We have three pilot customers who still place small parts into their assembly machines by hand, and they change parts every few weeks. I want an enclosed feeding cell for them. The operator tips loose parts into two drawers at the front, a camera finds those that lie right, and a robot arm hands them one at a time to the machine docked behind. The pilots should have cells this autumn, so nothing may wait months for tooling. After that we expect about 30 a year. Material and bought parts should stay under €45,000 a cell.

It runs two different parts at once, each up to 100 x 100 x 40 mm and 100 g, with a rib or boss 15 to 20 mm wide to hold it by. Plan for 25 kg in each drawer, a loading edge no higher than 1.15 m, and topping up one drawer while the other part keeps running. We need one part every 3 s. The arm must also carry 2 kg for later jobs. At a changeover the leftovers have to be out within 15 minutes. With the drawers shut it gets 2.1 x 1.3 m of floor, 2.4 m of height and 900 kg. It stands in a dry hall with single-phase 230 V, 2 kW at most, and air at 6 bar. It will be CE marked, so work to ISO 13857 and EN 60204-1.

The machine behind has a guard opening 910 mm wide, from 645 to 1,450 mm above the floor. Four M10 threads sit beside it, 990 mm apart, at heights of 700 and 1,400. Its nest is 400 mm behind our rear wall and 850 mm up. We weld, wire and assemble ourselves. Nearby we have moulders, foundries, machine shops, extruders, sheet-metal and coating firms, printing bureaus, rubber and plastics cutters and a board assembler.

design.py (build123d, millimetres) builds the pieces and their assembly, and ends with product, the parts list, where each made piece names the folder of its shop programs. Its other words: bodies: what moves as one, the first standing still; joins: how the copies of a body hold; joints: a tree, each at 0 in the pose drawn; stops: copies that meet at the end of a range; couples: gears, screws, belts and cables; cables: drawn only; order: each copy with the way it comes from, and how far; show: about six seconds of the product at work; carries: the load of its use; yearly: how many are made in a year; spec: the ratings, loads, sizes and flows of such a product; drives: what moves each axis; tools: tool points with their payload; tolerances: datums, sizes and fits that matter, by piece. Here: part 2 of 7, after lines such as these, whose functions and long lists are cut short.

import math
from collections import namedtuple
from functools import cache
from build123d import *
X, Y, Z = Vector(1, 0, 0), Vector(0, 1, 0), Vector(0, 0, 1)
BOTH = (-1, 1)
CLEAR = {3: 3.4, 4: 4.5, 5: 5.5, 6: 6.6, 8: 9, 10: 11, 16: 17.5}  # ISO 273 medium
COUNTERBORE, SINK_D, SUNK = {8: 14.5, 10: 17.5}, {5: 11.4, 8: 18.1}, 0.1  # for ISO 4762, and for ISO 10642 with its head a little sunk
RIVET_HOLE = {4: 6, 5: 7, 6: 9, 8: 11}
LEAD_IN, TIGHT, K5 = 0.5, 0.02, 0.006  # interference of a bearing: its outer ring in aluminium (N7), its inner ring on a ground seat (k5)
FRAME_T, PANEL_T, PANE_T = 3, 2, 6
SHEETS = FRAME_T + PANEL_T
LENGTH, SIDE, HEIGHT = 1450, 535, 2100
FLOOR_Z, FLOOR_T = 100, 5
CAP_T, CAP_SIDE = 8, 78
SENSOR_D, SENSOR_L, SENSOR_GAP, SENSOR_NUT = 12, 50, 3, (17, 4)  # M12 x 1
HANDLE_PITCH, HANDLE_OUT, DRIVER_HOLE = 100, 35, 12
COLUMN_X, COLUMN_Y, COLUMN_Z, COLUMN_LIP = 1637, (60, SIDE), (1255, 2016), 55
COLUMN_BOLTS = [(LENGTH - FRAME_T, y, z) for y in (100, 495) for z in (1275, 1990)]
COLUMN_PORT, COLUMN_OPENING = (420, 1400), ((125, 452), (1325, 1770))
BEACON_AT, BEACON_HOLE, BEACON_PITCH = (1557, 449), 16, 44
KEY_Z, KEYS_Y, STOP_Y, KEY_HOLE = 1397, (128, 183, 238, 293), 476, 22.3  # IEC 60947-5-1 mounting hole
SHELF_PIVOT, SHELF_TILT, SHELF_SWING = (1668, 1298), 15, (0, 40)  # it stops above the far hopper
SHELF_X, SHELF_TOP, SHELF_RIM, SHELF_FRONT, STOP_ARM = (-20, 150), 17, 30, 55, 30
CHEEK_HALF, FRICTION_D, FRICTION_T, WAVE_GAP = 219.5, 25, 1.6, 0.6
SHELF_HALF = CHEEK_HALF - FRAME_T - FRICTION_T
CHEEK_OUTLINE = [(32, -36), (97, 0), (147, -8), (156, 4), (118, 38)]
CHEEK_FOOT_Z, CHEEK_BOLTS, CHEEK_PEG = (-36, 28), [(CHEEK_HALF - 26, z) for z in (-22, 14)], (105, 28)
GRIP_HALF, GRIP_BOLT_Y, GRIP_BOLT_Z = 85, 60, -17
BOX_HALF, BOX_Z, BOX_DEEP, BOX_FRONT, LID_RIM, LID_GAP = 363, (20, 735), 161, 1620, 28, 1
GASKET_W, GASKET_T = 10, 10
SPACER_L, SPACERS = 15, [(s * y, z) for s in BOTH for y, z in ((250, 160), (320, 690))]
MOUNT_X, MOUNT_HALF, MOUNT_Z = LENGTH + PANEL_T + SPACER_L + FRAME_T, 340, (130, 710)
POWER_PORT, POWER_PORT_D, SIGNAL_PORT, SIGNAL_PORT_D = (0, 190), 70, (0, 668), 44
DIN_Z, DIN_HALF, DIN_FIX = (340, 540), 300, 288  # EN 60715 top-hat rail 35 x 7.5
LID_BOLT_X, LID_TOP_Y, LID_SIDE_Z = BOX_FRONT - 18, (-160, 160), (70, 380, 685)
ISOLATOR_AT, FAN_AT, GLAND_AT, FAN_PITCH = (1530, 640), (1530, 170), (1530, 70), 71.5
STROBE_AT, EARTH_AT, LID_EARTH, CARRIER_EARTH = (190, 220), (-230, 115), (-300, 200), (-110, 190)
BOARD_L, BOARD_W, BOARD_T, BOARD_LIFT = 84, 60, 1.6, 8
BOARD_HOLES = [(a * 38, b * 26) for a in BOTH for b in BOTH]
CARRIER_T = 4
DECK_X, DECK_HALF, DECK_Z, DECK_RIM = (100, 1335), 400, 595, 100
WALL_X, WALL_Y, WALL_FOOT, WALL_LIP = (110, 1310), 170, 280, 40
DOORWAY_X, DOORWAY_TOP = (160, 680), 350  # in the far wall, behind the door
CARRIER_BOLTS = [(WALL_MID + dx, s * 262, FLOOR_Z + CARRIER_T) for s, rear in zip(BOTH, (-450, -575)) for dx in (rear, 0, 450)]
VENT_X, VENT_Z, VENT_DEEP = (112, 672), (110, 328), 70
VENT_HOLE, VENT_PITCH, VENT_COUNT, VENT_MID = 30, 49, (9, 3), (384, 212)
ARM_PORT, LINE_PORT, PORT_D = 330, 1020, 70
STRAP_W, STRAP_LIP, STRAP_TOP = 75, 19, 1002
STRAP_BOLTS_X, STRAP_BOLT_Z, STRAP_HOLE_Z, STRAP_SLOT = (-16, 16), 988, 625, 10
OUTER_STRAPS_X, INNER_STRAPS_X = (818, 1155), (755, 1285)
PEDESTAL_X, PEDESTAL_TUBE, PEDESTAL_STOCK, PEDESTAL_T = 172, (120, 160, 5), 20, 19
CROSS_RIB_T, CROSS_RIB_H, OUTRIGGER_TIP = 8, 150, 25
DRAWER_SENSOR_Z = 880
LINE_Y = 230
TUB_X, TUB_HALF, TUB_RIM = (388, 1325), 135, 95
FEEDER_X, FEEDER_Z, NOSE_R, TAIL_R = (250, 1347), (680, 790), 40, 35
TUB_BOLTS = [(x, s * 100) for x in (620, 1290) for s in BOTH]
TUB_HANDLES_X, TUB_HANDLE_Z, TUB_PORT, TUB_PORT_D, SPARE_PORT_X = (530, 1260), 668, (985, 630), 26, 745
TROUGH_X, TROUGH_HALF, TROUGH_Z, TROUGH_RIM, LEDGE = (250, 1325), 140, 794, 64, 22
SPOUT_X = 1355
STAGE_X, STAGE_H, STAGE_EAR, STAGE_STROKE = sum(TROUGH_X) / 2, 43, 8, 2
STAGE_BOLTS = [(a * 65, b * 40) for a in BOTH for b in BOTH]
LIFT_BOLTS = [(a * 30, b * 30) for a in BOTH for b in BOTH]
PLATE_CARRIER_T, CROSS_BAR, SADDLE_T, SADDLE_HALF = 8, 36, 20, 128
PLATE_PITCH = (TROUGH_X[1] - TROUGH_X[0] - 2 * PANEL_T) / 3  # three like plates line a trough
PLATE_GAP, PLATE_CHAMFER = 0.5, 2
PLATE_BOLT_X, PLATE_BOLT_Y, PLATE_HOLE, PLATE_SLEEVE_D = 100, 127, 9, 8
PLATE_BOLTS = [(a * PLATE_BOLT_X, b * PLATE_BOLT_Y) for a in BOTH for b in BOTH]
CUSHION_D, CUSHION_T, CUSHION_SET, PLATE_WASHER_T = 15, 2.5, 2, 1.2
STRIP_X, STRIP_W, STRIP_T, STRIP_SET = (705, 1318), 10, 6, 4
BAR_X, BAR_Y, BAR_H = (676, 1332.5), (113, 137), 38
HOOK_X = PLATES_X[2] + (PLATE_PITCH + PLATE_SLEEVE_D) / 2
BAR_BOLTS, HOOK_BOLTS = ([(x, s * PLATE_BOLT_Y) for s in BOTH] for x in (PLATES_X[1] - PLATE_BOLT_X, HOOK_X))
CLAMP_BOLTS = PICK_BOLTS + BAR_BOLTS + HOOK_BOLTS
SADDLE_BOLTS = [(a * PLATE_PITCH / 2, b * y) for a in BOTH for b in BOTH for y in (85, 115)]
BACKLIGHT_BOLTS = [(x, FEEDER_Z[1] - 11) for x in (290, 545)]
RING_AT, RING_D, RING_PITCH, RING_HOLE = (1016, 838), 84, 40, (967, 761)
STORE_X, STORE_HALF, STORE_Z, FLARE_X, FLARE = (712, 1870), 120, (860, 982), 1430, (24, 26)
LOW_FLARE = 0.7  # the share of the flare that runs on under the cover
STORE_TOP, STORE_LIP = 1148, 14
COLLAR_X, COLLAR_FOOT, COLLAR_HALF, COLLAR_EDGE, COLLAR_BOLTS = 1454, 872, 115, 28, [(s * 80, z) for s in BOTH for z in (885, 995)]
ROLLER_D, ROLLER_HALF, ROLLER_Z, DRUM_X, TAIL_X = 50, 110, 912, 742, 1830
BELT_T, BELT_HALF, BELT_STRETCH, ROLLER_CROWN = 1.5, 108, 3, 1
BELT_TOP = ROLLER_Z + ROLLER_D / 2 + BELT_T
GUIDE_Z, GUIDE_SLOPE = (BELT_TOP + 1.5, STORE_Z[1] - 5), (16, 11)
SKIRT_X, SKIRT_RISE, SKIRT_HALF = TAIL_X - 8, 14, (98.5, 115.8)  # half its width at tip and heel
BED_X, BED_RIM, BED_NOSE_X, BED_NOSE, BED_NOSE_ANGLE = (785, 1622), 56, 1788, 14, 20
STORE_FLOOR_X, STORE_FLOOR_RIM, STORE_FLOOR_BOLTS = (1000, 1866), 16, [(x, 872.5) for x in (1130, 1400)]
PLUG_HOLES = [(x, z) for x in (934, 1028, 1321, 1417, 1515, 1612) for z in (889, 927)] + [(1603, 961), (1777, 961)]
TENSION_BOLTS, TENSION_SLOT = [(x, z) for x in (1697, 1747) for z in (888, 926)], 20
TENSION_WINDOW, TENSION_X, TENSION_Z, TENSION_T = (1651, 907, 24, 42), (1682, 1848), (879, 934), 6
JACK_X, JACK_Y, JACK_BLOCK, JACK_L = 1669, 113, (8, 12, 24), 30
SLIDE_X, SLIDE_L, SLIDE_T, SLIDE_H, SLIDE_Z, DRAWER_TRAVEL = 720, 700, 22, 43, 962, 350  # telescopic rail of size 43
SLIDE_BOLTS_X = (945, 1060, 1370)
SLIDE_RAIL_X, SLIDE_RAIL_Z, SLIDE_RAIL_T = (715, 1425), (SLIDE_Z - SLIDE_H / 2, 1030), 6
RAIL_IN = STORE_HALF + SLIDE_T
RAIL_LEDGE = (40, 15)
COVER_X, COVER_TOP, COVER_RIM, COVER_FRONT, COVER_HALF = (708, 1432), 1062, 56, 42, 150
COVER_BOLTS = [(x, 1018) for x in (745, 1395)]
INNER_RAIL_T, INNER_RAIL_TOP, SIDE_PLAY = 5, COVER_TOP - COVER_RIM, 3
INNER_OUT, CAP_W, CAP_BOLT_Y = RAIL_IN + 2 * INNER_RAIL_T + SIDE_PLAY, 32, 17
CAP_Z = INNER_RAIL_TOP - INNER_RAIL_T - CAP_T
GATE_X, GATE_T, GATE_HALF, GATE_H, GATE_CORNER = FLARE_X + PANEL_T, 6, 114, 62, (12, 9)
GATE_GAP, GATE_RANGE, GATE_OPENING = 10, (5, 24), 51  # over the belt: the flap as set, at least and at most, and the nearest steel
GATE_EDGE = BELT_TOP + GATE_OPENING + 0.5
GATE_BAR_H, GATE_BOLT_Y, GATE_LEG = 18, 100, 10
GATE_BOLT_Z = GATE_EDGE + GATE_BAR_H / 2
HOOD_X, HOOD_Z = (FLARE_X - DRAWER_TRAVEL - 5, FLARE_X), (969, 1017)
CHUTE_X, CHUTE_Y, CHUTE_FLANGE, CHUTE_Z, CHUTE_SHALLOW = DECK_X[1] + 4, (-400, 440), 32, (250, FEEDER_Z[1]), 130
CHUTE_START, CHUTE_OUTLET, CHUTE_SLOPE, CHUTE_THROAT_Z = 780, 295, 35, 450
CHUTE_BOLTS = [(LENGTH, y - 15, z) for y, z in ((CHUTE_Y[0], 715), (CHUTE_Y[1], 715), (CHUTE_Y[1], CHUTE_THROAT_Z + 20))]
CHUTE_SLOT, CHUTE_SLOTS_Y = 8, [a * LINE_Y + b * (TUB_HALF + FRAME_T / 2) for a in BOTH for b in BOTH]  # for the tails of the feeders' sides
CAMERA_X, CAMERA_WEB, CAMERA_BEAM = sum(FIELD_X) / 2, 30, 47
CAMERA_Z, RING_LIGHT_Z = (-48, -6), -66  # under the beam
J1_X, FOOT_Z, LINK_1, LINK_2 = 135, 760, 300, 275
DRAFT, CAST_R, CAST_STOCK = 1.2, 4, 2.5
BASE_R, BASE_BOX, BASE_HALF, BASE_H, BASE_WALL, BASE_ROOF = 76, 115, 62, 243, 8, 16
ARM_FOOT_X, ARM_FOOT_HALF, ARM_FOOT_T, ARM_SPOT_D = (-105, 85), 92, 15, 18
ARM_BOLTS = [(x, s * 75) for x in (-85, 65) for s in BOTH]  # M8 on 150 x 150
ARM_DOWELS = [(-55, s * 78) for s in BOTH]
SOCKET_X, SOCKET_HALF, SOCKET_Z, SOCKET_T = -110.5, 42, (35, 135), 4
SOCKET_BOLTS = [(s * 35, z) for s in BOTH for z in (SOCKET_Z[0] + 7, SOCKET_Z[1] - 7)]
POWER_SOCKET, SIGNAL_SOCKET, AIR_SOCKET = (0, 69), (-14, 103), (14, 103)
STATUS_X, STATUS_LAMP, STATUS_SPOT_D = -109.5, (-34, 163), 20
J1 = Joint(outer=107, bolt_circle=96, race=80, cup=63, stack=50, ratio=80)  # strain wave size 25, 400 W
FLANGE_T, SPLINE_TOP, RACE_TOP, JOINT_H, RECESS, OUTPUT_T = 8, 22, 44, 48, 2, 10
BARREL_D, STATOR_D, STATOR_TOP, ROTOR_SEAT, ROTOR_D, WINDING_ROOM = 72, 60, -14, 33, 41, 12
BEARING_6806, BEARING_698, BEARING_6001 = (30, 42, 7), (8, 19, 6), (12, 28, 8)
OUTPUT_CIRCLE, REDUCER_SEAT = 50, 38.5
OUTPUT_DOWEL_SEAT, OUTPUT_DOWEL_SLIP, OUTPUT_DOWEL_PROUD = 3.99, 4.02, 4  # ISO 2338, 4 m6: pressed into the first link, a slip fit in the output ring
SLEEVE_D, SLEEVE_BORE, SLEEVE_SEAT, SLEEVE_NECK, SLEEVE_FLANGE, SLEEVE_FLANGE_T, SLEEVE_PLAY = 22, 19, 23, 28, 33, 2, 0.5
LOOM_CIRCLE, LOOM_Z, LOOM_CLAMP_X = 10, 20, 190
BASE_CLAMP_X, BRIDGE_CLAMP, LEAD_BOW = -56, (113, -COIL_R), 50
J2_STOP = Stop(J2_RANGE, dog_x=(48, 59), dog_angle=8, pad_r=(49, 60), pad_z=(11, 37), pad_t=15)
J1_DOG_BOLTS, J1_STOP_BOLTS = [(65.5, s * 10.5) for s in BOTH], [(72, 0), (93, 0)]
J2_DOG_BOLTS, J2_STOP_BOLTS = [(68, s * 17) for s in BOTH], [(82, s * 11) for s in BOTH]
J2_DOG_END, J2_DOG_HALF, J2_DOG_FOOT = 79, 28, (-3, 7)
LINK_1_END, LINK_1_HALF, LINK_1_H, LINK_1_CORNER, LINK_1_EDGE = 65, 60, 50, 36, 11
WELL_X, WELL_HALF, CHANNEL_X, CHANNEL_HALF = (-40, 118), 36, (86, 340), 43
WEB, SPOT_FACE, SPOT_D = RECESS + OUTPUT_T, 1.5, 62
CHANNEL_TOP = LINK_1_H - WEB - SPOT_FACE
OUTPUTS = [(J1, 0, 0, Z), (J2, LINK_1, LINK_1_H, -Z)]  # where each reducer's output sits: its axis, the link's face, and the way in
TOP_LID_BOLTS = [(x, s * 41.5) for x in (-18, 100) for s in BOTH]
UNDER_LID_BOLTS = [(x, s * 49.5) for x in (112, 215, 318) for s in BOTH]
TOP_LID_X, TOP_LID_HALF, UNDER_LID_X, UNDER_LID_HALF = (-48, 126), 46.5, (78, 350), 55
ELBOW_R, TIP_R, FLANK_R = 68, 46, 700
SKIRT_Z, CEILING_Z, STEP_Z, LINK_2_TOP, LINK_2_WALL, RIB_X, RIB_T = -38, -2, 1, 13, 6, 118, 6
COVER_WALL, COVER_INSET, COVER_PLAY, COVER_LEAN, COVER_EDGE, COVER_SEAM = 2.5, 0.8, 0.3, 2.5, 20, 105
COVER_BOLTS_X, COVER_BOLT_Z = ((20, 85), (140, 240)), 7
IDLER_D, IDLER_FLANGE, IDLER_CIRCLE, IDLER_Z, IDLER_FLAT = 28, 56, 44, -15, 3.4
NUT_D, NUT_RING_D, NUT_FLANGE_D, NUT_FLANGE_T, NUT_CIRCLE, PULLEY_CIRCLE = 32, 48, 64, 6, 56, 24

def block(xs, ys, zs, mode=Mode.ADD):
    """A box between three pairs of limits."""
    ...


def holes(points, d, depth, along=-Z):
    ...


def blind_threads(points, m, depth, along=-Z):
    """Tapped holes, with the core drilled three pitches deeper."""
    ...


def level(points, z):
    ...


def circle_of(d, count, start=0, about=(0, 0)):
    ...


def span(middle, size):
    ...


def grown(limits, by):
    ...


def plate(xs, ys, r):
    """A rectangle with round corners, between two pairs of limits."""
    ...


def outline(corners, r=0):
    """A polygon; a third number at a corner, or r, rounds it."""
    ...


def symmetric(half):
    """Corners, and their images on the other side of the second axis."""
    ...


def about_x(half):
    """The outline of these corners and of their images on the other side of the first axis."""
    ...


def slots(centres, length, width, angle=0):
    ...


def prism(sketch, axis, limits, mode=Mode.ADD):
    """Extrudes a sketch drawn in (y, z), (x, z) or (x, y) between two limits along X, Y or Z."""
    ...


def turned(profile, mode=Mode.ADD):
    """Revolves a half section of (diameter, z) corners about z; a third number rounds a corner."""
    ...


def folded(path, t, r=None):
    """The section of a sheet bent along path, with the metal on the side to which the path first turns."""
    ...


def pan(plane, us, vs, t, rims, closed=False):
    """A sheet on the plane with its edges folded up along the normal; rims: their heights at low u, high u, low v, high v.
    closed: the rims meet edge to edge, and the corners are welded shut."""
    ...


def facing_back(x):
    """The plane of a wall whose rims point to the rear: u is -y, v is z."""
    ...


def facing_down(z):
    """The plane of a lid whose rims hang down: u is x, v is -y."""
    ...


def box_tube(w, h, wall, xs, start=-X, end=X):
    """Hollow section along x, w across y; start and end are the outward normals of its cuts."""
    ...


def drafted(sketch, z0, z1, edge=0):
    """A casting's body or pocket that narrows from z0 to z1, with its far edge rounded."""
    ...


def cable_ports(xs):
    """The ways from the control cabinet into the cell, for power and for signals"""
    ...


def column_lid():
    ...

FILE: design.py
def make_column_top():
    with BuildPart() as top:
        column_lid()
        holes(level([BEACON_AT], FRAME_T), BEACON_HOLE, FRAME_T)  # seat for a signal tower
        holes(level(circle_of(BEACON_PITCH, 4, 45, BEACON_AT), FRAME_T), CLEAR[4], FRAME_T)
    return top.part


def make_column_bottom():
    with BuildPart() as bottom:
        column_lid()
    return bottom.part


def make_column_back():
    with BuildPart() as back:
        prism(plate(COLUMN_Y, COLUMN_Z, 3), X, (0, FRAME_T))
        holes([(0, y, z) for _, y, z in COLUMN_BOLTS], CLEAR[6], FRAME_T, X)
        prism(plate(*COLUMN_OPENING, 8), X, (0, FRAME_T), Mode.SUBTRACT)  # the way to the panel's screws and plugs
    return back.part


def shelf_cheek(s):
    """Drawn from the shelf's pivot; the screw in the arc slot clamps the shelf and ends its swing."""
    wall, outer = COLUMN_X - SHELF_PIVOT[0], s * CHEEK_HALF
    root, ys = wall + 2 * FRAME_T, (outer, outer - s * FRAME_T)
    with BuildPart() as cheek:
        prism(folded([(wall, outer - s * 40), (wall, outer), (root + 2, outer)], FRAME_T), Z, CHEEK_FOOT_Z)
        prism(outline([(root, CHEEK_FOOT_Z[0]), *[(*p, 4) for p in CHEEK_OUTLINE], (root + 2, CHEEK_FOOT_Z[1]), (root, CHEEK_FOOT_Z[1])]), Y, ys)
        with BuildSketch(mode=Mode.PRIVATE) as slot:
            with BuildLine(mode=Mode.PRIVATE):
                arc = CenterArc((0, 0), STOP_ARM, -SHELF_SWING[1], SHELF_SWING[1] - SHELF_SWING[0])
            SlotArc(arc, 5.4)
        prism(slot.sketch, Y, ys, Mode.SUBTRACT)
        holes([(0, outer, 0)], 6.3, FRAME_T, Y * -s)
        holes([(CHEEK_PEG[0], outer, CHEEK_PEG[1])], CLEAR[5], FRAME_T, Y * -s)
        holes([(wall, s * y, z) for y, z in CHEEK_BOLTS], CLEAR[5], FRAME_T, X)
    return cheek.part


def make_near_cheek():
    return shelf_cheek(-1)


def make_far_cheek():
    return shelf_cheek(1)


def make_shelf():
    with BuildPart() as shelf:
        pan(facing_down(SHELF_TOP), SHELF_X, (-SHELF_HALF, SHELF_HALF), PANEL_T, (0, SHELF_FRONT, SHELF_RIM, SHELF_RIM))
        for s in BOTH:
            holes([(0, s * SHELF_HALF, 0)], 6.3, PANEL_T, Y * -s)
            holes([(STOP_ARM, s * SHELF_HALF, 0)], CLEAR[5], PANEL_T, Y * -s)
        holes([(SHELF_X[1], s * GRIP_BOLT_Y, GRIP_BOLT_Z) for s in BOTH], CLEAR[4], PANEL_T, -X)
    return shelf.part


def make_shelf_grip():
    x, top = SHELF_X[1], SHELF_TOP - 5
    with BuildPart() as grip:
        prism(folded([(x, GRIP_BOLT_Z - 9), (x, top), (x + 32, top), (x + 32, top - 15)], PANEL_T), Y, (-GRIP_HALF, GRIP_HALF))
        holes([(x, s * GRIP_BOLT_Y, GRIP_BOLT_Z) for s in BOTH], CLEAR[4], PANEL_T, X)
    return grip.part


# ---------------------------------------------------------------- control cabinet

def lid_bolts(out):
    """The places of the lid's screws, so far outside the box, by the way that their heads face."""
    return {Z: [(LID_BOLT_X, y, BOX_Z[1] + out) for y in LID_TOP_Y], **{Y * s: [(LID_BOLT_X, s * (BOX_HALF + out), z) for z in LID_SIDE_Z] for s in BOTH}}


def make_control_cabinet():
    far = (BOX_HALF - PANEL_T, BOX_HALF)
    with BuildPart() as cabinet:
        pan(Plane.YZ.offset(LENGTH), (-BOX_HALF, BOX_HALF), BOX_Z, PANEL_T, [BOX_DEEP] * 4, closed=True)
        holes([(LENGTH, *p) for p in (*SPACERS, EARTH_AT)], CLEAR[6], PANEL_T, X)
        cable_ports((LENGTH, LENGTH + PANEL_T))
        for out, points in lid_bolts(0).items():
            holes(points, RIVET_HOLE[4], PANEL_T, -out)
        # The far wall carries isolator, mains gland, fan and air outlet
        holes([(ISOLATOR_AT[0], BOX_HALF, ISOLATOR_AT[1])], KEY_HOLE, PANEL_T, -Y)
        holes([(GLAND_AT[0], BOX_HALF, GLAND_AT[1])], 16.3, PANEL_T, -Y)
        holes([(FAN_AT[0] + s * FAN_PITCH / 2, BOX_HALF, FAN_AT[1] + s * FAN_PITCH / 2) for s in BOTH], CLEAR[4], PANEL_T, -Y)
        prism(slots([(FAN_AT[0], z + 10 * k) for z in (FAN_AT[1], 470) for k in range(-2, 3)], 60, 5.5), Y, far, Mode.SUBTRACT)
    return cabinet.part


LID_OUT = LID_GAP + PANEL_T  # the heads of the rivet nuts fill the gap


def make_cabinet_lid():
    with BuildPart() as lid:
        pan(facing_back(BOX_FRONT), grown((-BOX_HALF, BOX_HALF), LID_OUT), grown(BOX_Z, LID_OUT), PANEL_T, [LID_RIM] * 4, closed=True)
        for out, points in lid_bolts(LID_OUT).items():
            holes(points, CLEAR[4], PANEL_T, -out)
    return lid.part


def make_lid_gasket():  # the edge of the box sinks 3 into it
    edges, xs = ((-BOX_HALF, BOX_HALF), BOX_Z), (BOX_FRONT - PANEL_T - GASKET_T, BOX_FRONT - PANEL_T)
    with BuildPart() as gasket:
        prism(plate(*[grown(edge, LID_GAP / 2) for edge in edges], 1), X, xs)
        prism(plate(*[grown(edge, LID_GAP / 2 - GASKET_W) for edge in edges], 1), X, xs, Mode.SUBTRACT)
    return gasket.part


def make_mounting_plate():
    xs = (MOUNT_X - FRAME_T, MOUNT_X)
    with BuildPart() as mount:
        prism(plate((-MOUNT_HALF, MOUNT_HALF), MOUNT_Z, 5), X, xs)
        holes([(xs[0], *p) for p in SPACERS], CLEAR[6], FRAME_T, X)
        holes([(xs[0], s * DIN_FIX, z) for s in BOTH for z in DIN_Z], CLEAR[5], FRAME_T, X)
        holes([(xs[0], STROBE_AT[0] + u, STROBE_AT[1] + v) for u, v in BOARD_HOLES], 3, FRAME_T, X)
        cable_ports(xs)
    return mount.part


def bare_board():
    with BuildPart() as board:
        prism(plate(span(0, BOARD_L), span(0, BOARD_W), 2), Z, (0, BOARD_T))
        holes(level(BOARD_HOLES, BOARD_T), 3.2, BOARD_T)
    return board.part


def make_strobe_board():  # flashes the two backlights and the two ring lights
    return bare_board()


# ---------------------------------------------------------------- carrier

def wall_channel(s):
    web, lip = s * (WALL_Y - CARRIER_T), DECK_Z - 2 * CARRIER_T
    prism(folded([(s * WALL_FOOT, FLOOR_Z), (web, FLOOR_Z), (web, lip), (web - s * (WALL_LIP - 14), lip)], CARRIER_T), X, WALL_X)
    holes([bolt for bolt in CARRIER_BOLTS if bolt[1] * s > 0], CLEAR[8], CARRIER_T)


def make_carrier_wall():
    with BuildPart() as wall:
        wall_channel(-1)
        prism(plate(grown(VENT_X, -40), grown(VENT_Z, -25), 10), Y, (-WALL_Y, 0), Mode.SUBTRACT)
    return wall.part


def make_far_carrier_wall():
    """The controller's plugs face its doorway, and the controller slides out through it"""
    with BuildPart() as wall:
        wall_channel(1)
        prism(plate(DOORWAY_X, (0, DOORWAY_TOP), 20), Y, (0, WALL_FOOT), Mode.SUBTRACT)
    return wall.part


DECK_UNDER = DECK_Z - CARRIER_T


def tunnel_section(low):
    """The room between the carrier's walls, from a height up to the deck."""
    web, lip = WALL_Y - CARRIER_T, WALL_Y - WALL_LIP + 8
    return outline(symmetric([(web, low, 2), (web, DECK_UNDER - CARRIER_T, 6), (lip, DECK_UNDER - CARRIER_T), (lip, DECK_UNDER)]))


@cache
def make_bulkhead():
    """Closes the carrier's tunnel to a box, so that it can't sway"""
    with BuildPart() as bulkhead:
        prism(tunnel_section(FLOOR_Z + 2 * CARRIER_T), X, (0, CARRIER_T))
        holes([(0, *POWER_PORT)], POWER_PORT_D, CARRIER_T, X)
    return bulkhead.part


@cache
def make_cross_rib():
    """Spans the tunnel under a wall of the pedestal, or between two outriggers"""
    with BuildPart() as rib:
        prism(tunnel_section(DECK_UNDER - CROSS_RIB_H), X, span(0, CROSS_RIB_T))
    return rib.part


@cache
def make_outrigger():
    """Props the deck beside a shaker's stages"""
    tip = DECK_HALF - 2.5 * CARRIER_T
    with BuildPart() as outrigger:
        prism(outline([(WALL_Y, DECK_UNDER), (WALL_Y, DECK_Z - DECK_RIM), (tip, DECK_UNDER - OUTRIGGER_TIP), (tip, DECK_UNDER)], 2), X, span(0, CARRIER_T))
    return outrigger.part


def make_deck():
    with BuildPart() as deck:
        pan(facing_down(DECK_Z), DECK_X, (-DECK_HALF, DECK_HALF), CARRIER_T, [DECK_RIM] * 4)
        holes([(x, 0, DECK_Z) for x in (ARM_PORT, LINE_PORT)], PORT_D, CARRIER_T)
        holes([(PEDESTAL_X, 0, DECK_Z)], 12, CARRIER_T)  # vents the pedestal
        fixings = TUB_BOLTS + [(STAGE_X + u, v) for u, v in STAGE_BOLTS]
        holes([(x, s * LINE_Y + y, DECK_Z) for s in BOTH for x, y in fixings], RIVET_HOLE[6], CARRIER_T)
    return deck.part


def make_vent_box():
    face = -WALL_Y - VENT_DEEP
    with BuildPart() as box:
        pan(Plane((0, face, 0), x_dir=Z, z_dir=Y), VENT_Z, VENT_X, PANEL_T, [VENT_DEEP] * 4)
        with BuildSketch(mode=Mode.PRIVATE) as grille:
            with Locations(VENT_MID), GridLocations(VENT_PITCH, VENT_PITCH, *VENT_COUNT):
                RectangleRounded(VENT_HOLE, VENT_HOLE, 2)
        prism(grille.sketch, Y, (face, face + PANEL_T), Mode.SUBTRACT)
    return box.part


def strap_channel(top):
    """A strap's back faces its store, toward -y."""
    half = STRAP_W / 2
    prism(folded([(-half, STRAP_LIP), (-half, 0), (half, 0), (half, STRAP_LIP)], CARRIER_T), Z, (DECK_Z, top))


@cache
def make_strap():
    with BuildPart() as strap:
        strap_channel(STRAP_TOP)
        prism(slots([(x, STRAP_BOLT_Z) for x in STRAP_BOLTS_X], STRAP_SLOT, 7), Y, (0, CARRIER_T), Mode.SUBTRACT)
        holes([(x, 0, STRAP_HOLE_Z) for x in STRAP_BOLTS_X], 7, CARRIER_T, Y)
    return strap.part


@cache
def make_rail_ledge():
    """The outer rail stands on it while its screws go in"""
    with BuildPart() as ledge:
        prism(plate(span(0, RAIL_LEDGE[0]), (SLIDE_RAIL_Z[0] - RAIL_LEDGE[1], SLIDE_RAIL_Z[0]), 2), Y, (-SLIDE_RAIL_T, 0))
    return ledge.part


@cache
def make_sensor_strap():  # on the inner side of a store; the rear one holds the drawer's sensor
    with BuildPart() as strap:
        strap_channel(CAP_Z)
        holes([(0, 0, DRAWER_SENSOR_Z)], SENSOR_D + 0.5, CARRIER_T, Y)
    return strap.part


@cache
def make_strap_cap():
    with BuildPart() as cap:
        prism(plate(span(0, STRAP_W), (0, CAP_W), 3), Z, (CAP_Z, CAP_Z + CAP_T))
        holes([(x, CAP_BOLT_Y, CAP_Z) for x in STRAP_BOLTS_X], 6, CAP_T, Z)
    return cap.part


@cache
def make_slide_rail():
    face = SLIDE_RAIL_T / 2
    with BuildPart() as rail:
        prism(plate(SLIDE_RAIL_X, SLIDE_RAIL_Z, 4), Y, (-face, face))
        holes([(x, face, SLIDE_Z) for x in SLIDE_BOLTS_X], CLEAR[6], SLIDE_RAIL_T, -Y)
        holes([(x + u, face, STRAP_BOLT_Z) for x in OUTER_STRAPS_X for u in STRAP_BOLTS_X], 6, SLIDE_RAIL_T, -Y)
        holes([(x, face, z) for x, z in COVER_BOLTS], 5, SLIDE_RAIL_T, -Y)
    return rail.part


def inner_rail(s):
    """An angle whose flange points to the middle of the cell, toward s"""
    bolts = [(x + u, s * (INNER_OUT + CAP_BOLT_Y)) for x in INNER_STRAPS_X for u in STRAP_BOLTS_X]
    with BuildPart() as rail:
        prism(folded([(s * RAIL_IN, SLIDE_RAIL_Z[0]), (s * RAIL_IN, INNER_RAIL_TOP), (s * (INNER_OUT + CAP_W), INNER_RAIL_TOP)], INNER_RAIL_T), X, SLIDE_RAIL_X)
        holes([(x, s * RAIL_IN, SLIDE_Z) for x in SLIDE_BOLTS_X], CLEAR[6], INNER_RAIL_T, Y * s)
        prism(slots(bolts, 7 + 2 * SIDE_PLAY, 7, 90), Z, (INNER_RAIL_TOP - INNER_RAIL_T, INNER_RAIL_TOP), Mode.SUBTRACT)
    return rail.part


def make_near_inner_rail():
    return inner_rail(1)


def make_far_inner_rail():
    return inner_rail(-1)


def make_pedestal_tube():
    with BuildPart() as tube:
        box_tube(*PEDESTAL_TUBE, (DECK_Z, FOOT_Z - PEDESTAL_T))
    return tube.part


def make_pedestal_plate():
    """Its top is faced, tapped and reamed once the carrier is welded."""
    with BuildPart() as top:
        prism(plate(grown(ARM_FOOT_X, 5), grown((-ARM_FOOT_HALF, ARM_FOOT_HALF), 3), 10), Z, (-PEDESTAL_T, 0))
        holes(level(ARM_BOLTS, 0), 8, PEDESTAL_T)
        holes(level(ARM_DOWELS, 0), 5.99, PEDESTAL_T)
    return top.part


# ---------------------------------------------------------------- shakers

@cache
def make_feeder_tub():
    with BuildPart() as tub:
        pan(Plane.XY.offset(DECK_Z), TUB_X, (-TUB_HALF, TUB_HALF), PANEL_T, (TUB_RIM, FEEDER_Z[1] - DECK_Z, TUB_RIM, TUB_RIM))
        holes(level(TUB_BOLTS + [(STAGE_X + u, v) for u, v in STAGE_BOLTS], DECK_Z), CLEAR[6], PANEL_T, Z)
        holes([(x + s * HANDLE_PITCH / 2, TUB_HALF, TUB_HANDLE_Z) for x in TUB_HANDLES_X for s in BOTH], CLEAR[6], 2 * TUB_HALF, -Y)
        holes([(x, TUB_HALF, TUB_PORT[1]) for x in (SPARE_PORT_X, TUB_PORT[0])], TUB_PORT_D, 2 * TUB_HALF, -Y)
    return tub.part


@cache
def make_feeder_side():
    (rear, front), (low, high) = FEEDER_X, FEEDER_Z
    with BuildPart() as side:
        prism(outline([(rear, low, NOSE_R + PANEL_T), (front, low, TAIL_R), (front, high, TAIL_R), (rear, high, 2)]), Y, span(0, FRAME_T))
        holes([(x, FRAME_T / 2, z) for x, z in BACKLIGHT_BOLTS], CLEAR[5], FRAME_T, -Y)
        holes([(RING_HOLE[0], FRAME_T / 2, RING_HOLE[1])], 9, FRAME_T, -Y)
    return side.part


@cache
def make_feeder_nose():
    with BuildPart() as nose:
        prism(folded([(TUB_X[0], FEEDER_Z[0]), (FEEDER_X[0], FEEDER_Z[0]), (FEEDER_X[0], FEEDER_Z[1])], PANEL_T, NOSE_R), Y, (-TUB_HALF, TUB_HALF))
    return nose.part


@cache
def make_plate_saddle():
    """Four stiff arms from the lift's head to the carrier's cross bars; they keep the trough's first mode at twice the shaking rate"""
    end = (PLATE_PITCH + CROSS_BAR) / 2 - 2
    arm = [(end, 75, 6), (end, SADDLE_HALF, 6), (end - 22, SADDLE_HALF, 6)]
    side = [(45, 0, 12), *arm, (0, 40, 25), *[(-x, y, r) for x, y, r in arm[::-1]]]
    with BuildPart() as saddle:
        prism(outline(side + [(-x, -y, r) for x, y, r in side]), Z, (-SADDLE_T, 0))
        holes(level(SADDLE_BOLTS, 0), 5, SADDLE_T)
        holes(level(LIFT_BOLTS, 0), CLEAR[6], SADDLE_T)
    return saddle.part


def trough_windows(zs):
    """One opening under each feed plate; a cross bar lies under each seam."""
    bars = [edge for s in BOTH for edge in span(STAGE_X + s * PLATE_PITCH / 2, CROSS_BAR)]
    edges = [TROUGH_X[0] + LEDGE, *bars, TROUGH_X[1] - LEDGE]
    for xs in zip(edges[::2], edges[1::2]):
        prism(plate(xs, span(0, 2 * (TROUGH_HALF - LEDGE)), 12), Z, zs, Mode.SUBTRACT)


def carrier_bolts(z):
    return [(STAGE_X + u, v, z) for u, v in SADDLE_BOLTS]

@cache
def make_plate_carrier():
    with BuildPart() as carrier:
        prism(plate((TROUGH_X[0], HOOK_X + 10), (-TROUGH_HALF, TROUGH_HALF), 4), Z, (0, PLATE_CARRIER_T))
        trough_windows((0, PLATE_CARRIER_T))
        holes(level(CLAMP_BOLTS, PLATE_CARRIER_T), 5, PLATE_CARRIER_T)
        with Locations(*carrier_bolts(PLATE_CARRIER_T)):
            CounterSinkHole(CLEAR[5] / 2, SINK_D[5] / 2, counter_sink_angle=90)
    return carrier.part


@cache
def make_feed_plate():
    """Lies in the clamp frame. The pick plate lifts out, and the two under the store are drawn back to its place."""
    with BuildPart() as feed:
        prism(plate(span(0, PLATE_PITCH - 2 * PLATE_GAP), span(0, 2 * (TROUGH_HALF - PANEL_T - PLATE_GAP)), 3), Z, (0, PANE_T))
        chamfer(feed.edges().group_by(Axis.Z)[0], PLATE_CHAMFER)  # clears the frame's bends
        holes(level(PLATE_BOLTS, PANE_T), PLATE_HOLE, PANE_T)
    return feed.part


FRAME_Z = TROUGH_Z + PLATE_CARRIER_T
PLATE_Z = FRAME_Z + PANEL_T
PLATE_TOP = PLATE_Z + PANE_T
BAR_Z = PLATE_TOP + STRIP_SET
SLEEVE_TOPS = {"Plate sleeve": PLATE_TOP + CUSHION_SET, "Bar sleeve": BAR_Z, "Hook sleeve": BAR_Z + PANEL_T}


@cache
def make_clamp_frame():
    """The plates' rim, screwed flat on the carrier. Its front is open, and its floor runs on as a spout over the purge chute."""
    with BuildPart() as frame:
        pan(Plane.XY.offset(FRAME_Z), TROUGH_X, (-TROUGH_HALF, TROUGH_HALF), PANEL_T, (TROUGH_RIM, 0, TROUGH_RIM, TROUGH_RIM), closed=True)
        split(bisect_by=Plane.YZ.offset(TROUGH_X[1]), keep=Keep.BOTTOM)
        flat = TROUGH_HALF - 2.5 * PANEL_T
        prism(about_x([(TROUGH_X[1], flat), (SPOUT_X, flat, 5)]), Z, (FRAME_Z, PLATE_Z))
        trough_windows((FRAME_Z, PLATE_Z))
        holes(level(CLAMP_BOLTS, FRAME_Z), CLEAR[5], PANEL_T, Z)
        holes([(RING_AT[0] + s * RING_PITCH / 2, TROUGH_HALF, RING_AT[1]) for s in BOTH], CLEAR[4], 2 * TROUGH_HALF, -Y)
    return frame.part


def clamp_bar(s):
    """Presses one edge of the two plates under the store. Its fork slips under a fixed head, and its one screw stands in the open"""
    (inner, outer), y, fork = BAR_Y, s * PLATE_BOLT_Y, BAR_X[1] - HOOK_X
    with BuildPart() as bar:
        prism(folded([(s * outer, BAR_Z), (s * inner, BAR_Z), (s * inner, BAR_Z + BAR_H)], PANEL_T), X, BAR_X)
        holes([(BAR_BOLTS[0][0], y, BAR_Z)], CLEAR[5], PANEL_T, Z)
        prism(slots([(BAR_X[1], y)], 2 * fork + PLATE_SLEEVE_D + 0.4, PLATE_SLEEVE_D + 0.4), Z, (BAR_Z, BAR_Z + PANEL_T), Mode.SUBTRACT)
    return bar.part


@cache
def make_near_clamp_bar():
    return clamp_bar(-1)


@cache
def make_far_clamp_bar():
    return clamp_bar(1)


@cache
def make_bar_strip():
    with BuildPart() as strip:
        block(STRIP_X, span(0, STRIP_W), (BAR_Z - STRIP_T, BAR_Z))
    return strip.part


def make_purge_chute():
    """A duct on the inside of the front wall, under both spouts. The largest part lies flat in it, and passes its outlet across corners;
    the far flange is turned in, and ends above the outlet"""
    wall, (near, far), (low, high) = LENGTH - FRAME_T, CHUTE_Y, CHUTE_Z
    edge, shallow = near - CHUTE_FLANGE, high - CHUTE_SHALLOW
    path = [(wall, edge), (wall, near), (CHUTE_X, near), (CHUTE_X, far), (wall - PANEL_T, far), (wall - PANEL_T, far - CHUTE_FLANGE)]
    with BuildPart() as chute:
        prism(folded(path, PANEL_T), Z, CHUTE_Z)
        prism(outline([(edge, low), (CHUTE_OUTLET - 10, low), (near + 10, shallow), (edge, shallow)]), X, (CHUTE_X - PANEL_T, LENGTH), Mode.SUBTRACT)
        block((wall - 2 * PANEL_T, wall), (far - CHUTE_FLANGE, far + PANEL_T), (low, CHUTE_THROAT_Z), Mode.SUBTRACT)
        prism(slots([(y, high) for y in CHUTE_SLOTS_Y], 2 * (high - FEEDER_Z[0]), CHUTE_SLOT, 90), X, (CHUTE_X - PANEL_T, CHUTE_X), Mode.SUBTRACT)
        holes(CHUTE_BOLTS, CLEAR[5], SHEETS, -X)
    return chute.part


def make_chute_floor():
    long, notch, wide = (run / math.cos(math.radians(CHUTE_SLOPE)) for run in (CHUTE_OUTLET - CHUTE_Y[0], CHUTE_SLOTS_Y[0] - CHUTE_Y[0], CHUTE_SLOT + PANEL_T))
    with BuildPart() as floor:
        prism(plate((CHUTE_X, LENGTH - FRAME_T - 0.5), (0, long), 3), Z, (0, PANEL_T))
        prism(plate(grown((CHUTE_X, FEEDER_X[1]), 3), span(notch, wide), 2), Z, (0, PANEL_T), Mode.SUBTRACT)
    return floor.part


@cache
def make_camera_bracket():
    web = -CAMERA_WEB - PANEL_T
    with BuildPart() as bracket:
        prism(folded([(42, RING_LIGHT_Z), (web, RING_LIGHT_Z), (web, -PANEL_T), (-CAMERA_BEAM - 12, -PANEL_T)], PANEL_T), Y, (-42, 42))
        holes([(0, 0, RING_LIGHT_Z)], 36, PANEL_T, Z)
        holes([(0, s * 32, RING_LIGHT_Z) for s in BOTH], CLEAR[4], PANEL_T, Z)
        holes([(-CAMERA_BEAM, s * 30, 0) for s in BOTH], CLEAR[5], PANEL_T)
        holes([(web, s * 12, sum(CAMERA_Z) / 2) for s in BOTH], CLEAR[4], PANEL_T, X)
    return bracket.part


# ---------------------------------------------------------------- stores

STORE_IN = STORE_HALF - PANEL_T


def store_wall(s):
    inner, (low, knee) = s * STORE_IN, STORE_Z
    ys = (inner, s * STORE_HALF)
    x, z, wide, high = TENSION_WINDOW
    with BuildPart() as wall:
        block(STORE_X, ys, (low, knee - 4))
        for share, start in ((LOW_FLARE, STORE_X[0]), (1, FLARE_X)):
            prism(folded([(inner, knee - 10), (inner, knee), (inner + s * share * FLARE[0], knee + share * FLARE[1])], PANEL_T), X, (start, STORE_X[1]))
        holes([(u, inner, v) for u, v in STORE_FLOOR_BOLTS], CLEAR[4], PANEL_T, Y * s)
        holes([(u, inner, v) for u, v in PLUG_HOLES], 7.5, PANEL_T, Y * s)
        holes([(u, inner, SLIDE_Z) for u in SLIDE_BOLTS_X], CLEAR[6], PANEL_T, Y * s)
        prism(slots(TENSION_BOLTS, TENSION_SLOT, CLEAR[6]), Y, ys, Mode.SUBTRACT)
        prism(plate(span(x, wide), span(z, high), 2), Y, ys, Mode.SUBTRACT)
        prism(plate((STORE_X[0] - 5, DRUM_X + 6.3), span(ROLLER_Z, 10.3), 1), Y, ys, Mode.SUBTRACT)  # takes the flats of the drum's axle
    return wall.part


@cache
def make_near_store_wall():
    return store_wall(-1)


@cache
def make_far_store_wall():
    return store_wall(1)


@cache
def make_store_front():
    face, wing, (low, knee) = STORE_X[1] + PANEL_T, STORE_HALF + FLARE[0], STORE_Z
    root = knee + FLARE[1]
    half = [(STORE_HALF, low + 2 * PANEL_T), (STORE_HALF, knee - 1), (wing, root - 2), (wing, root)]
    with BuildPart() as front:
        prism(outline(symmetric(half)), X, (STORE_X[1], face))
        holes([(face, *p) for p in COLLAR_BOLTS], CLEAR[5], PANEL_T, -X)
        prism(folded([(face, low + 3 * PANEL_T), (face, low), (face - STORE_LIP, low)], PANEL_T), Y, span(0, 2 * STORE_IN - 2))  # carries the floor's end
    return front.part


@cache
def make_hopper_collar():
    """Raises the hopper to its loading edge. It stands on the flares, and is screwed on from outside, as it can't pass the drawer's port"""
    face, wing, low = STORE_X[1] + 2 * PANEL_T, STORE_HALF + FLARE[0], STORE_Z[1] + FLARE[1]
    side, turn = face - COLLAR_X - 4 * PANEL_T, COLLAR_X + 8 * PANEL_T
    with BuildPart() as collar:
        pan(facing_back(face), (-wing, wing), (COLLAR_FOOT, STORE_TOP), PANEL_T, (side, side, 0, COLLAR_EDGE))
        for s in BOTH:
            block((COLLAR_X, face + 1), (s * COLLAR_HALF, s * (wing + 1)), (COLLAR_FOOT - 1, low), Mode.SUBTRACT)
        prism(folded([(turn, -wing), (COLLAR_X, -wing), (COLLAR_X, wing), (turn, wing)], PANEL_T), Z, (low, STORE_TOP - 2 * PANEL_T))
        holes([(face, *p) for p in COLLAR_BOLTS], CLEAR[5], PANEL_T, -X)
    return collar.part


@cache
def make_store_floor():
    """Shuts the underside for as far as the drawer comes out, so that no finger reaches belt or tail roller"""
    low = STORE_Z[0] + PANEL_T
    with BuildPart() as floor:
        prism(folded(symmetric([(STORE_IN, low + STORE_FLOOR_RIM), (STORE_IN, low)]), PANEL_T), X, STORE_FLOOR_X)
        holes([(x, STORE_IN, z) for x, z in STORE_FLOOR_BOLTS], CLEAR[4], 2 * STORE_IN, -Y)
    return floor.part


@cache
def make_tail_skirt():
    """Sheds parts onto the belt. Its edges are mitred to the belt guides and welded to them, so that nothing falls behind the tail roller"""
    low, (tip, heel) = BELT_TOP + 2, SKIRT_HALF
    slope = Vector(STORE_X[1] - SKIRT_X, 0, SKIRT_RISE).normalized()
    mitre = (heel - tip) * GUIDE_SLOPE[1] / GUIDE_SLOPE[0] / slope.Z
    with BuildPart() as skirt:
        prism(folded([(STORE_X[1], GUIDE_Z[1]), (STORE_X[1], low + SKIRT_RISE), (SKIRT_X, low)], PANEL_T), Y, (-heel, heel))
        for s in BOTH:
            corner = outline([(0, s * tip), (mitre, s * heel), (0, s * heel)])
            extrude(Plane((SKIRT_X, 0, low), x_dir=slope, z_dir=slope.cross(Y)) * corner, 2 * PANEL_T, both=True, mode=Mode.SUBTRACT)
    return skirt.part


@cache
def make_slider_bed():
    """Its top runs on over the tension plates and ends at the tail roller in a nose, which leads the belt up"""
    top, slope = ROLLER_Z + ROLLER_D / 2 - 0.2, math.radians(BED_NOSE_ANGLE)
    flat, root = STORE_IN - 2 * PANEL_T, BED_NOSE_X - 2 * PANEL_T
    tongue = [(BED_X[1], flat), (BED_X[1] + 6, flat), (BED_X[1] + 6, STORE_IN), (root, STORE_IN)]
    with BuildPart() as bed:
        prism(folded([(-STORE_IN, top - BED_RIM), (-STORE_IN, top), (STORE_IN, top), (STORE_IN, top - BED_RIM)], PANEL_T), X, BED_X)
        prism(about_x(tongue), Z, (top - PANEL_T, top))
        prism(folded([(root, top), (BED_NOSE_X, top), (BED_NOSE_X + BED_NOSE * math.cos(slope), top - BED_NOSE * math.sin(slope))], PANEL_T), Y, span(0, 2 * ROLLER_HALF))
    return bed.part


def belt_guide(s):
    """A skirt that keeps parts off the belt's edge."""
    wall, (low, high), (reach, rise) = s * STORE_IN, GUIDE_Z, GUIDE_SLOPE
    with BuildPart() as guide:
        prism(folded([(wall, high), (wall, low + rise), (wall - s * reach, low)], PANEL_T), X, (STORE_X[0] + 6, STORE_X[1]))
        holes([(u, wall, SLIDE_Z) for u in SLIDE_BOLTS_X], CLEAR[6], PANEL_T, Y * -s)
    return guide.part


@cache
def make_near_belt_guide():
    return belt_guide(-1)


@cache
def make_far_belt_guide():
    return belt_guide(1)


@cache
def make_tension_plate():
    with BuildPart() as slider:
        prism(plate(TENSION_X, TENSION_Z, 6), Y, span(0, TENSION_T))
        holes([(x, TENSION_T / 2, z) for x, z in TENSION_BOLTS], 6, TENSION_T, -Y)
        holes([(TAIL_X, TENSION_T / 2, ROLLER_Z)], BEARING_6001[0], TENSION_T, -Y)
    return slider.part


@cache
def make_jack_block():
    """Its screw, whose head lies in the wall's window, pushes a tension plate: both together tension the belt, one alone tracks it"""
    long, wide, high = JACK_BLOCK
    with BuildPart() as jack:
        Box(long, wide, high)
        holes([(long / 2, JACK_Y - STORE_IN + wide / 2, 0)], 5, long, -X)
    return jack.part


def crowned_end():
    """A roller tapers over its outer quarters, so that the belt finds the middle."""
    edge = ROLLER_D - ROLLER_CROWN
    return [(edge - 2, ROLLER_HALF), (edge, ROLLER_HALF - 1), (ROLLER_D, ROLLER_HALF / 2)]


def tail_roller_profile():
    seat, wide = BEARING_6001[1] - TIGHT, BEARING_6001[2]
    half = [(24, ROLLER_HALF - wide), (seat, ROLLER_HALF - wide), (seat, ROLLER_HALF - LEAD_IN), (seat + 1, ROLLER_HALF), *crowned_end()]
    return half + [(d, -z) for d, z in half[::-1]]


@cache
def make_tail_roller():
    with BuildPart() as roller:
        turned(tail_roller_profile())
    return roller.part


def tail_axle_profile(stock=0):
    seat, shoulder, end = BEARING_6001[0] + K5 + stock, ROLLER_HALF - BEARING_6001[2], STORE_IN - 0.5
    pin = BEARING_6001[0] - 0.1  # with this play one tension plate can be set ahead of the other
    half = [(0, end), (pin - 1, end), (pin, end - LEAD_IN), (pin, ROLLER_HALF + 1), (seat, ROLLER_HALF + LEAD_IN), (seat, shoulder), (16, shoulder)]
    return half + [(d, -z) for d, z in half[::-1]]


@cache
def make_tail_axle():
    with BuildPart() as axle:
        turned(tail_axle_profile())
    return axle.part


@cache
def make_store_cover():
    """Screwed to the outer rail; its other rim stands on the inner rail's flange. It has holes in both rims, to fit either line."""
    half = COVER_HALF + PANEL_T
    with BuildPart() as cover:
        pan(facing_down(COVER_TOP), COVER_X, (-half, half), PANEL_T, (0, COVER_FRONT, COVER_RIM, COVER_RIM))
        holes([(x, half, z) for x, z in COVER_BOLTS], CLEAR[5], 2 * half, -Y)
    return cover.part


@cache
def make_gate_hood():
    """Covers what a drawer shows behind its gate when it is out, so that only the hopper is filled"""
    (low, high), half = HOOD_Z, STORE_IN - PANEL_T
    with BuildPart() as hood:
        prism(folded(symmetric([(half, low), (half, high)]), PANEL_T), X, HOOD_X)
    return hood.part


@cache
def make_gate_bridge():
    """Stands on the belt guides, between the flares, and dams the top of the heap"""
    leg, wing, knee = STORE_IN - GATE_LEG, STORE_IN + FLARE[0], STORE_Z[1]
    half = [(leg, GATE_EDGE, 3), (leg, GUIDE_Z[1]), (STORE_IN, GUIDE_Z[1]), (STORE_IN, knee), (wing, knee + FLARE[1]), (wing, HOOD_Z[1], 4)]
    with BuildPart() as bridge:
        prism(outline(symmetric(half)), X, (FLARE_X, GATE_X))
        holes([(FLARE_X, s * GATE_BOLT_Y, GATE_BOLT_Z) for s in BOTH], CLEAR[5], PANEL_T, X)
    return bridge.part


@cache
def make_store_gate():
    """A flap of 70 Shore A. It slides up and down to set the layer on the belt, and gives way to a finger at about 10 N, or to a larger part"""
    low = BELT_TOP + GATE_GAP
    slot_z = GATE_BOLT_Z + GATE_GAP - GATE_RANGE[1]
    with BuildPart() as gate:
        prism(outline(symmetric([(GATE_HALF - GATE_CORNER[0], low), (GATE_HALF, low + GATE_CORNER[1]), (GATE_HALF, low + GATE_H)]), 4), X, (0, GATE_T))
        prism(slots([(s * GATE_BOLT_Y, slot_z + GATE_H / 2) for s in BOTH], GATE_H + CLEAR[6], CLEAR[6], 90), X, (0, GATE_T), Mode.SUBTRACT)
    return gate.part


@cache
def make_gate_bar():  # clamps the flap to the bridge
    with BuildPart() as bar:
        prism(plate((-GATE_HALF, GATE_HALF), span(GATE_BOLT_Z, GATE_BAR_H), 4), X, (0, FRAME_T))
        holes([(0, s * GATE_BOLT_Y, GATE_BOLT_Z) for s in BOTH], CLEAR[5], FRAME_T, X)
    return bar.part


# ---------------------------------------------------------------- arm: castings, lids and covers

def base_plan(inset=0):
    with BuildSketch(mode=Mode.PRIVATE) as plan:
        Circle(BASE_R - inset)
        add(plate((inset - BASE_BOX, 0), span(0, 2 * (BASE_HALF - inset)), 14 - inset))
        fillet([v for v in plan.vertices() if abs(abs(v.Y) - BASE_HALF + inset) < 0.01 and -BASE_R < v.X < -20], 14 + inset)
    return plan.sketch


def cored_bore(x, d, zs):
    """A bore as it is cast, three millimetres a side under size."""
    with Locations((x, 0, zs[0])):
        Cone(d / 2 - 3, d / 2 - 3.5, zs[1] - zs[0], align=(Align.CENTER, Align.CENTER, Align.MIN))


def base_room():
    with BuildPart(mode=Mode.PRIVATE) as room:
        add(drafted(base_plan(BASE_WALL), -CAST_STOCK, BASE_H - BASE_ROOF, 2))
        cored_bore(0, BARREL_D, (BASE_H - BASE_ROOF, BASE_H + CAST_STOCK))
    return room.part


def base_casting(stock=False):
    """With stock, the base as it leaves the sand: its foot and top are yet to be faced."""
    with BuildPart() as base:
        add(drafted(base_plan(), -CAST_STOCK, BASE_H + CAST_STOCK))
        add(drafted(plate(ARM_FOOT_X, (-ARM_FOOT_HALF, ARM_FOOT_HALF), 14), -CAST_STOCK, ARM_FOOT_T + SPOT_FACE, 2))
        fillet(base.edges().filter_by_position(Axis.Z, *span(ARM_FOOT_T + SPOT_FACE, 0.1)).filter_by(lambda edge: abs(edge.center().Y) < BASE_R and -BASE_BOX < edge.center().X < BASE_R), 3)
        add(base_room(), mode=Mode.SUBTRACT)
        if not stock:
            faced((0, BASE_H))
    return base.part


def faced(zs):
    for z, keep in zip(zs, (Keep.TOP, Keep.BOTTOM)):
        if z is not None:
            split(bisect_by=Plane.XY.offset(z), keep=keep)


def reducer_bolts(joint):
    return circle_of(joint.bolt_circle, 8)


def rearward(points, x=0):
    """Places of what is drawn along +x and stands behind the axis at x."""
    return [(x - u, -v) for u, v in points]


def socket_outline(play=0):
    return plate(grown((-SOCKET_HALF, SOCKET_HALF), play), grown(SOCKET_Z, play), 7 + play)


def socket_window():
    return plate((-SOCKET_HALF + 14, SOCKET_HALF - 14), grown(SOCKET_Z, -14), 7)


def base_clamp_seat():
    """The place of the loom's clamp inside the base's far wall, and the way out of that wall into the room."""
    z, lean = BASE_H + coil_end(J1), math.radians(DRAFT)
    return Vector(BASE_CLAMP_X, BASE_WALL - BASE_HALF + (z + CAST_STOCK) * math.tan(lean), z), Vector(0, math.cos(lean), -math.sin(lean))


def make_arm_base():
    seat, inward = base_clamp_seat()
    with BuildPart() as base:
        add(base_casting())
        holes([(0, 0, BASE_H)], BARREL_D + 0.04, BASE_ROOF)
        turned([(0, BASE_H - LEAD_IN), (BARREL_D + 0.04, BASE_H - LEAD_IN), (BARREL_D + 1.04, BASE_H), (0, BASE_H)], Mode.SUBTRACT)
        holes(level(reducer_bolts(J1), BASE_H), 5, BASE_ROOF)
        holes(level(rearward(J1_STOP_BOLTS), BASE_H), 10, BASE_ROOF)
        holes(level(ARM_BOLTS, 0), CLEAR[8], ARM_FOOT_T, Z)
        holes(level(ARM_BOLTS, ARM_FOOT_T), ARM_SPOT_D, SPOT_FACE, Z)
        holes(level(ARM_DOWELS, 0), 6.02, ARM_FOOT_T + SPOT_FACE, Z)
        prism(socket_outline(0.5), X, (-BASE_BOX, SOCKET_X), Mode.SUBTRACT)
        prism(socket_window(), X, (SOCKET_X, SOCKET_X + 12), Mode.SUBTRACT)
        holes([(SOCKET_X, *p) for p in SOCKET_BOLTS], 4, 12, X)
        holes([(STATUS_X, *STATUS_LAMP)], STATUS_SPOT_D, 4, -X)
        holes([(STATUS_X, *STATUS_LAMP)], 12, 12, X)  # M12 x 1
        holes([seat + inward], 5, BASE_WALL + 2, -inward)
    return base.part


def make_socket_plate():
    with BuildPart() as sockets:
        prism(socket_outline(), X, (-SOCKET_T, 0))
        holes([(0, *p) for p in SOCKET_BOLTS], CLEAR[4], SOCKET_T, -X)
        holes([(0, *POWER_SOCKET)], 25, SOCKET_T, -X)  # M25 x 1.5
        holes([(0, *SIGNAL_SOCKET), (0, *AIR_SOCKET)], 12, SOCKET_T, -X)  # M12 x 1
    return sockets.part


def first_link_channel():
    return drafted(plate(CHANNEL_X, (-CHANNEL_HALF, CHANNEL_HALF), 24), -CAST_STOCK, CHANNEL_TOP, 3)


def first_link_casting(stock=False):
    """A well over the shoulder and a channel under the elbow meet, so that the cables pass from one to the other."""
    with BuildPart() as link:
        add(drafted(plate((-LINK_1_END, LINK_1 + LINK_1_END), (-LINK_1_HALF, LINK_1_HALF), LINK_1_CORNER), -CAST_STOCK, LINK_1_H, LINK_1_EDGE))
        add(drafted(plate(WELL_X, (-WELL_HALF, WELL_HALF), 24), LINK_1_H, WEB + SPOT_FACE, 3), mode=Mode.SUBTRACT)
        add(first_link_channel(), mode=Mode.SUBTRACT)
        if not stock:
            faced((0, None))
    return link.part


def top_lid_outline(play=0):
    return plate(grown(TOP_LID_X, play), grown((-TOP_LID_HALF, TOP_LID_HALF), play), 26 + play)


def output_bolts(x=0):
    return circle_of(OUTPUT_CIRCLE, 8, 22.5, (x, 0))


def output_dowel(x=0, side=1):
    return [(x, side * OUTPUT_CIRCLE / 2)]


def elbow_dog_foot(play=0):
    return plate(grown((J2_STOP.dog_x[0], J2_DOG_END), play), grown((-J2_DOG_HALF, J2_DOG_HALF), play), 5 + play)


def elbow_dog_seat():
    return Location((LINK_1, 0), 180) * elbow_dog_foot(0.05)


def make_first_link():
    with BuildPart() as link:
        add(first_link_casting())
        prism(top_lid_outline(0.3), Z, (LINK_1_H - PANEL_T, LINK_1_H), Mode.SUBTRACT)
        for joint, x, face, inward in OUTPUTS:
            holes([(x, 0, face)], joint.race + 0.04, RECESS, inward)
            holes([(x, 0, face + inward.Z * WEB)], SPOT_D, SPOT_FACE, inward)
            holes([(x, 0, face)], SLEEVE_FLANGE + SLEEVE_PLAY, RECESS + SLEEVE_FLANGE_T, inward)
            holes([(x, 0, face)], SLEEVE_NECK + SLEEVE_PLAY, WEB, inward)
            holes(level(output_bolts(x), face), CLEAR[6], WEB, inward)
            holes(level(output_dowel(x, inward.Z), face), OUTPUT_DOWEL_SEAT, WEB, inward)
        holes(level(J1_DOG_BOLTS, 0), 8, WEB + SPOT_FACE, Z)
        prism(elbow_dog_seat(), Z, (LINK_1_H + J2_DOG_FOOT[0], LINK_1_H), Mode.SUBTRACT)
        holes(level(rearward(J2_DOG_BOLTS, LINK_1), LINK_1_H), 8, WEB + SPOT_FACE)
        blind_threads([(LOOM_CLAMP_X, 0, CHANNEL_TOP)], 5, 8, Z)
        blind_threads(level(TOP_LID_BOLTS, LINK_1_H - PANEL_T), 3, 8)
        blind_threads(level(UNDER_LID_BOLTS, 0), 3, 8, Z)
    return link.part


def make_top_lid():
    with BuildPart() as lid:
        prism(top_lid_outline(), Z, (0, PANEL_T))
        holes(level(TOP_LID_BOLTS, PANEL_T), CLEAR[3], PANEL_T)
    return lid.part


def make_under_lid():
    with BuildPart() as lid:
        prism(plate(UNDER_LID_X, (-UNDER_LID_HALF, UNDER_LID_HALF), 28), Z, (-PANEL_T, 0))
        holes(level(UNDER_LID_BOLTS, 0), CLEAR[3], PANEL_T)
    return lid.part


# Each flank of the second link is one arc that touches the rounds at elbow and tip.
FLANK_X = ((FLANK_R - ELBOW_R) ** 2 - (FLANK_R - TIP_R) ** 2 + LINK_2 ** 2) / (2 * LINK_2)
FLANK_Y = math.sqrt((FLANK_R - ELBOW_R) ** 2 - FLANK_X ** 2)


def second_link_plan(inset=0):
    hub = Vector(FLANK_X, -FLANK_Y)
    rear, front = (hub + (Vector(x, 0) - hub).normalized() * (FLANK_R - inset) for x in (0, LINK_2))
    widest = Vector(FLANK_X, FLANK_R - FLANK_Y - inset)
    other = lambda p: Vector(p.X, -p.Y)
    with BuildSketch(mode=Mode.PRIVATE) as plan:
        with BuildLine():
            ThreePointArc(other(rear), other(widest), other(front))
            ThreePointArc(other(front), (LINK_2 + TIP_R - inset, 0), front)
            ThreePointArc(front, widest, rear)
            ThreePointArc(rear, (inset - ELBOW_R, 0), other(rear))
        make_face()
    return plan.sketch


def flank_spot(x, side, inset):
    """A place on the flank at the height of the cover's screws, and the way out of it."""
    out = Vector(x - FLANK_X, side * math.sqrt(FLANK_R ** 2 - (x - FLANK_X) ** 2)).normalized()
    return Vector(FLANK_X, -side * FLANK_Y, COVER_BOLT_Z) + out * (FLANK_R - inset), out


STEP_INSET = COVER_INSET + COVER_WALL + COVER_PLAY


def second_link_room():
    with BuildPart(mode=Mode.PRIVATE) as room:
        add(drafted(second_link_plan(LINK_2_WALL), SKIRT_Z - CAST_STOCK, CEILING_Z, CAST_R))
        flank = [(2 * RIB_T, CEILING_Z + 1, 0), (2 * RIB_T, CEILING_Z, 0), (RIB_T / 2 + 0.7, CEILING_Z, 3), (RIB_T / 2, SKIRT_Z + 10, 2)]
        prism(outline([(RIB_X + s * u, z, r) for s in BOTH for u, z, r in flank[::s]]), Y, span(0, 3 * ELBOW_R), Mode.SUBTRACT)
        fillet(room.edges().filter_by(lambda edge: abs(edge.center().X - RIB_X) < RIB_T and abs(edge.center().Y) > ELBOW_R / 2), 2.5)
        for x, d in ((0, BARREL_D), (LINK_2, NUT_RING_D)):
            cored_bore(x, d, (CEILING_Z, LINK_2_TOP + CAST_STOCK))
    return room.part


def second_link_casting(stock=False):
    with BuildPart() as link:
        add(drafted(second_link_plan(), SKIRT_Z - CAST_STOCK, LINK_2_TOP + CAST_STOCK))
        add(second_link_room(), mode=Mode.SUBTRACT)
        if not stock:
            faced((SKIRT_Z, STEP_Z))
            prism(second_link_plan(STEP_INSET), Z, (STEP_Z, LINK_2_TOP))
    return link.part


def nut_bolts():
    return circle_of(NUT_CIRCLE, 4, 45, (LINK_2, 0))


def idler_bolts(about=(0, 0)):
    return circle_of(IDLER_CIRCLE, 4, 45, about)
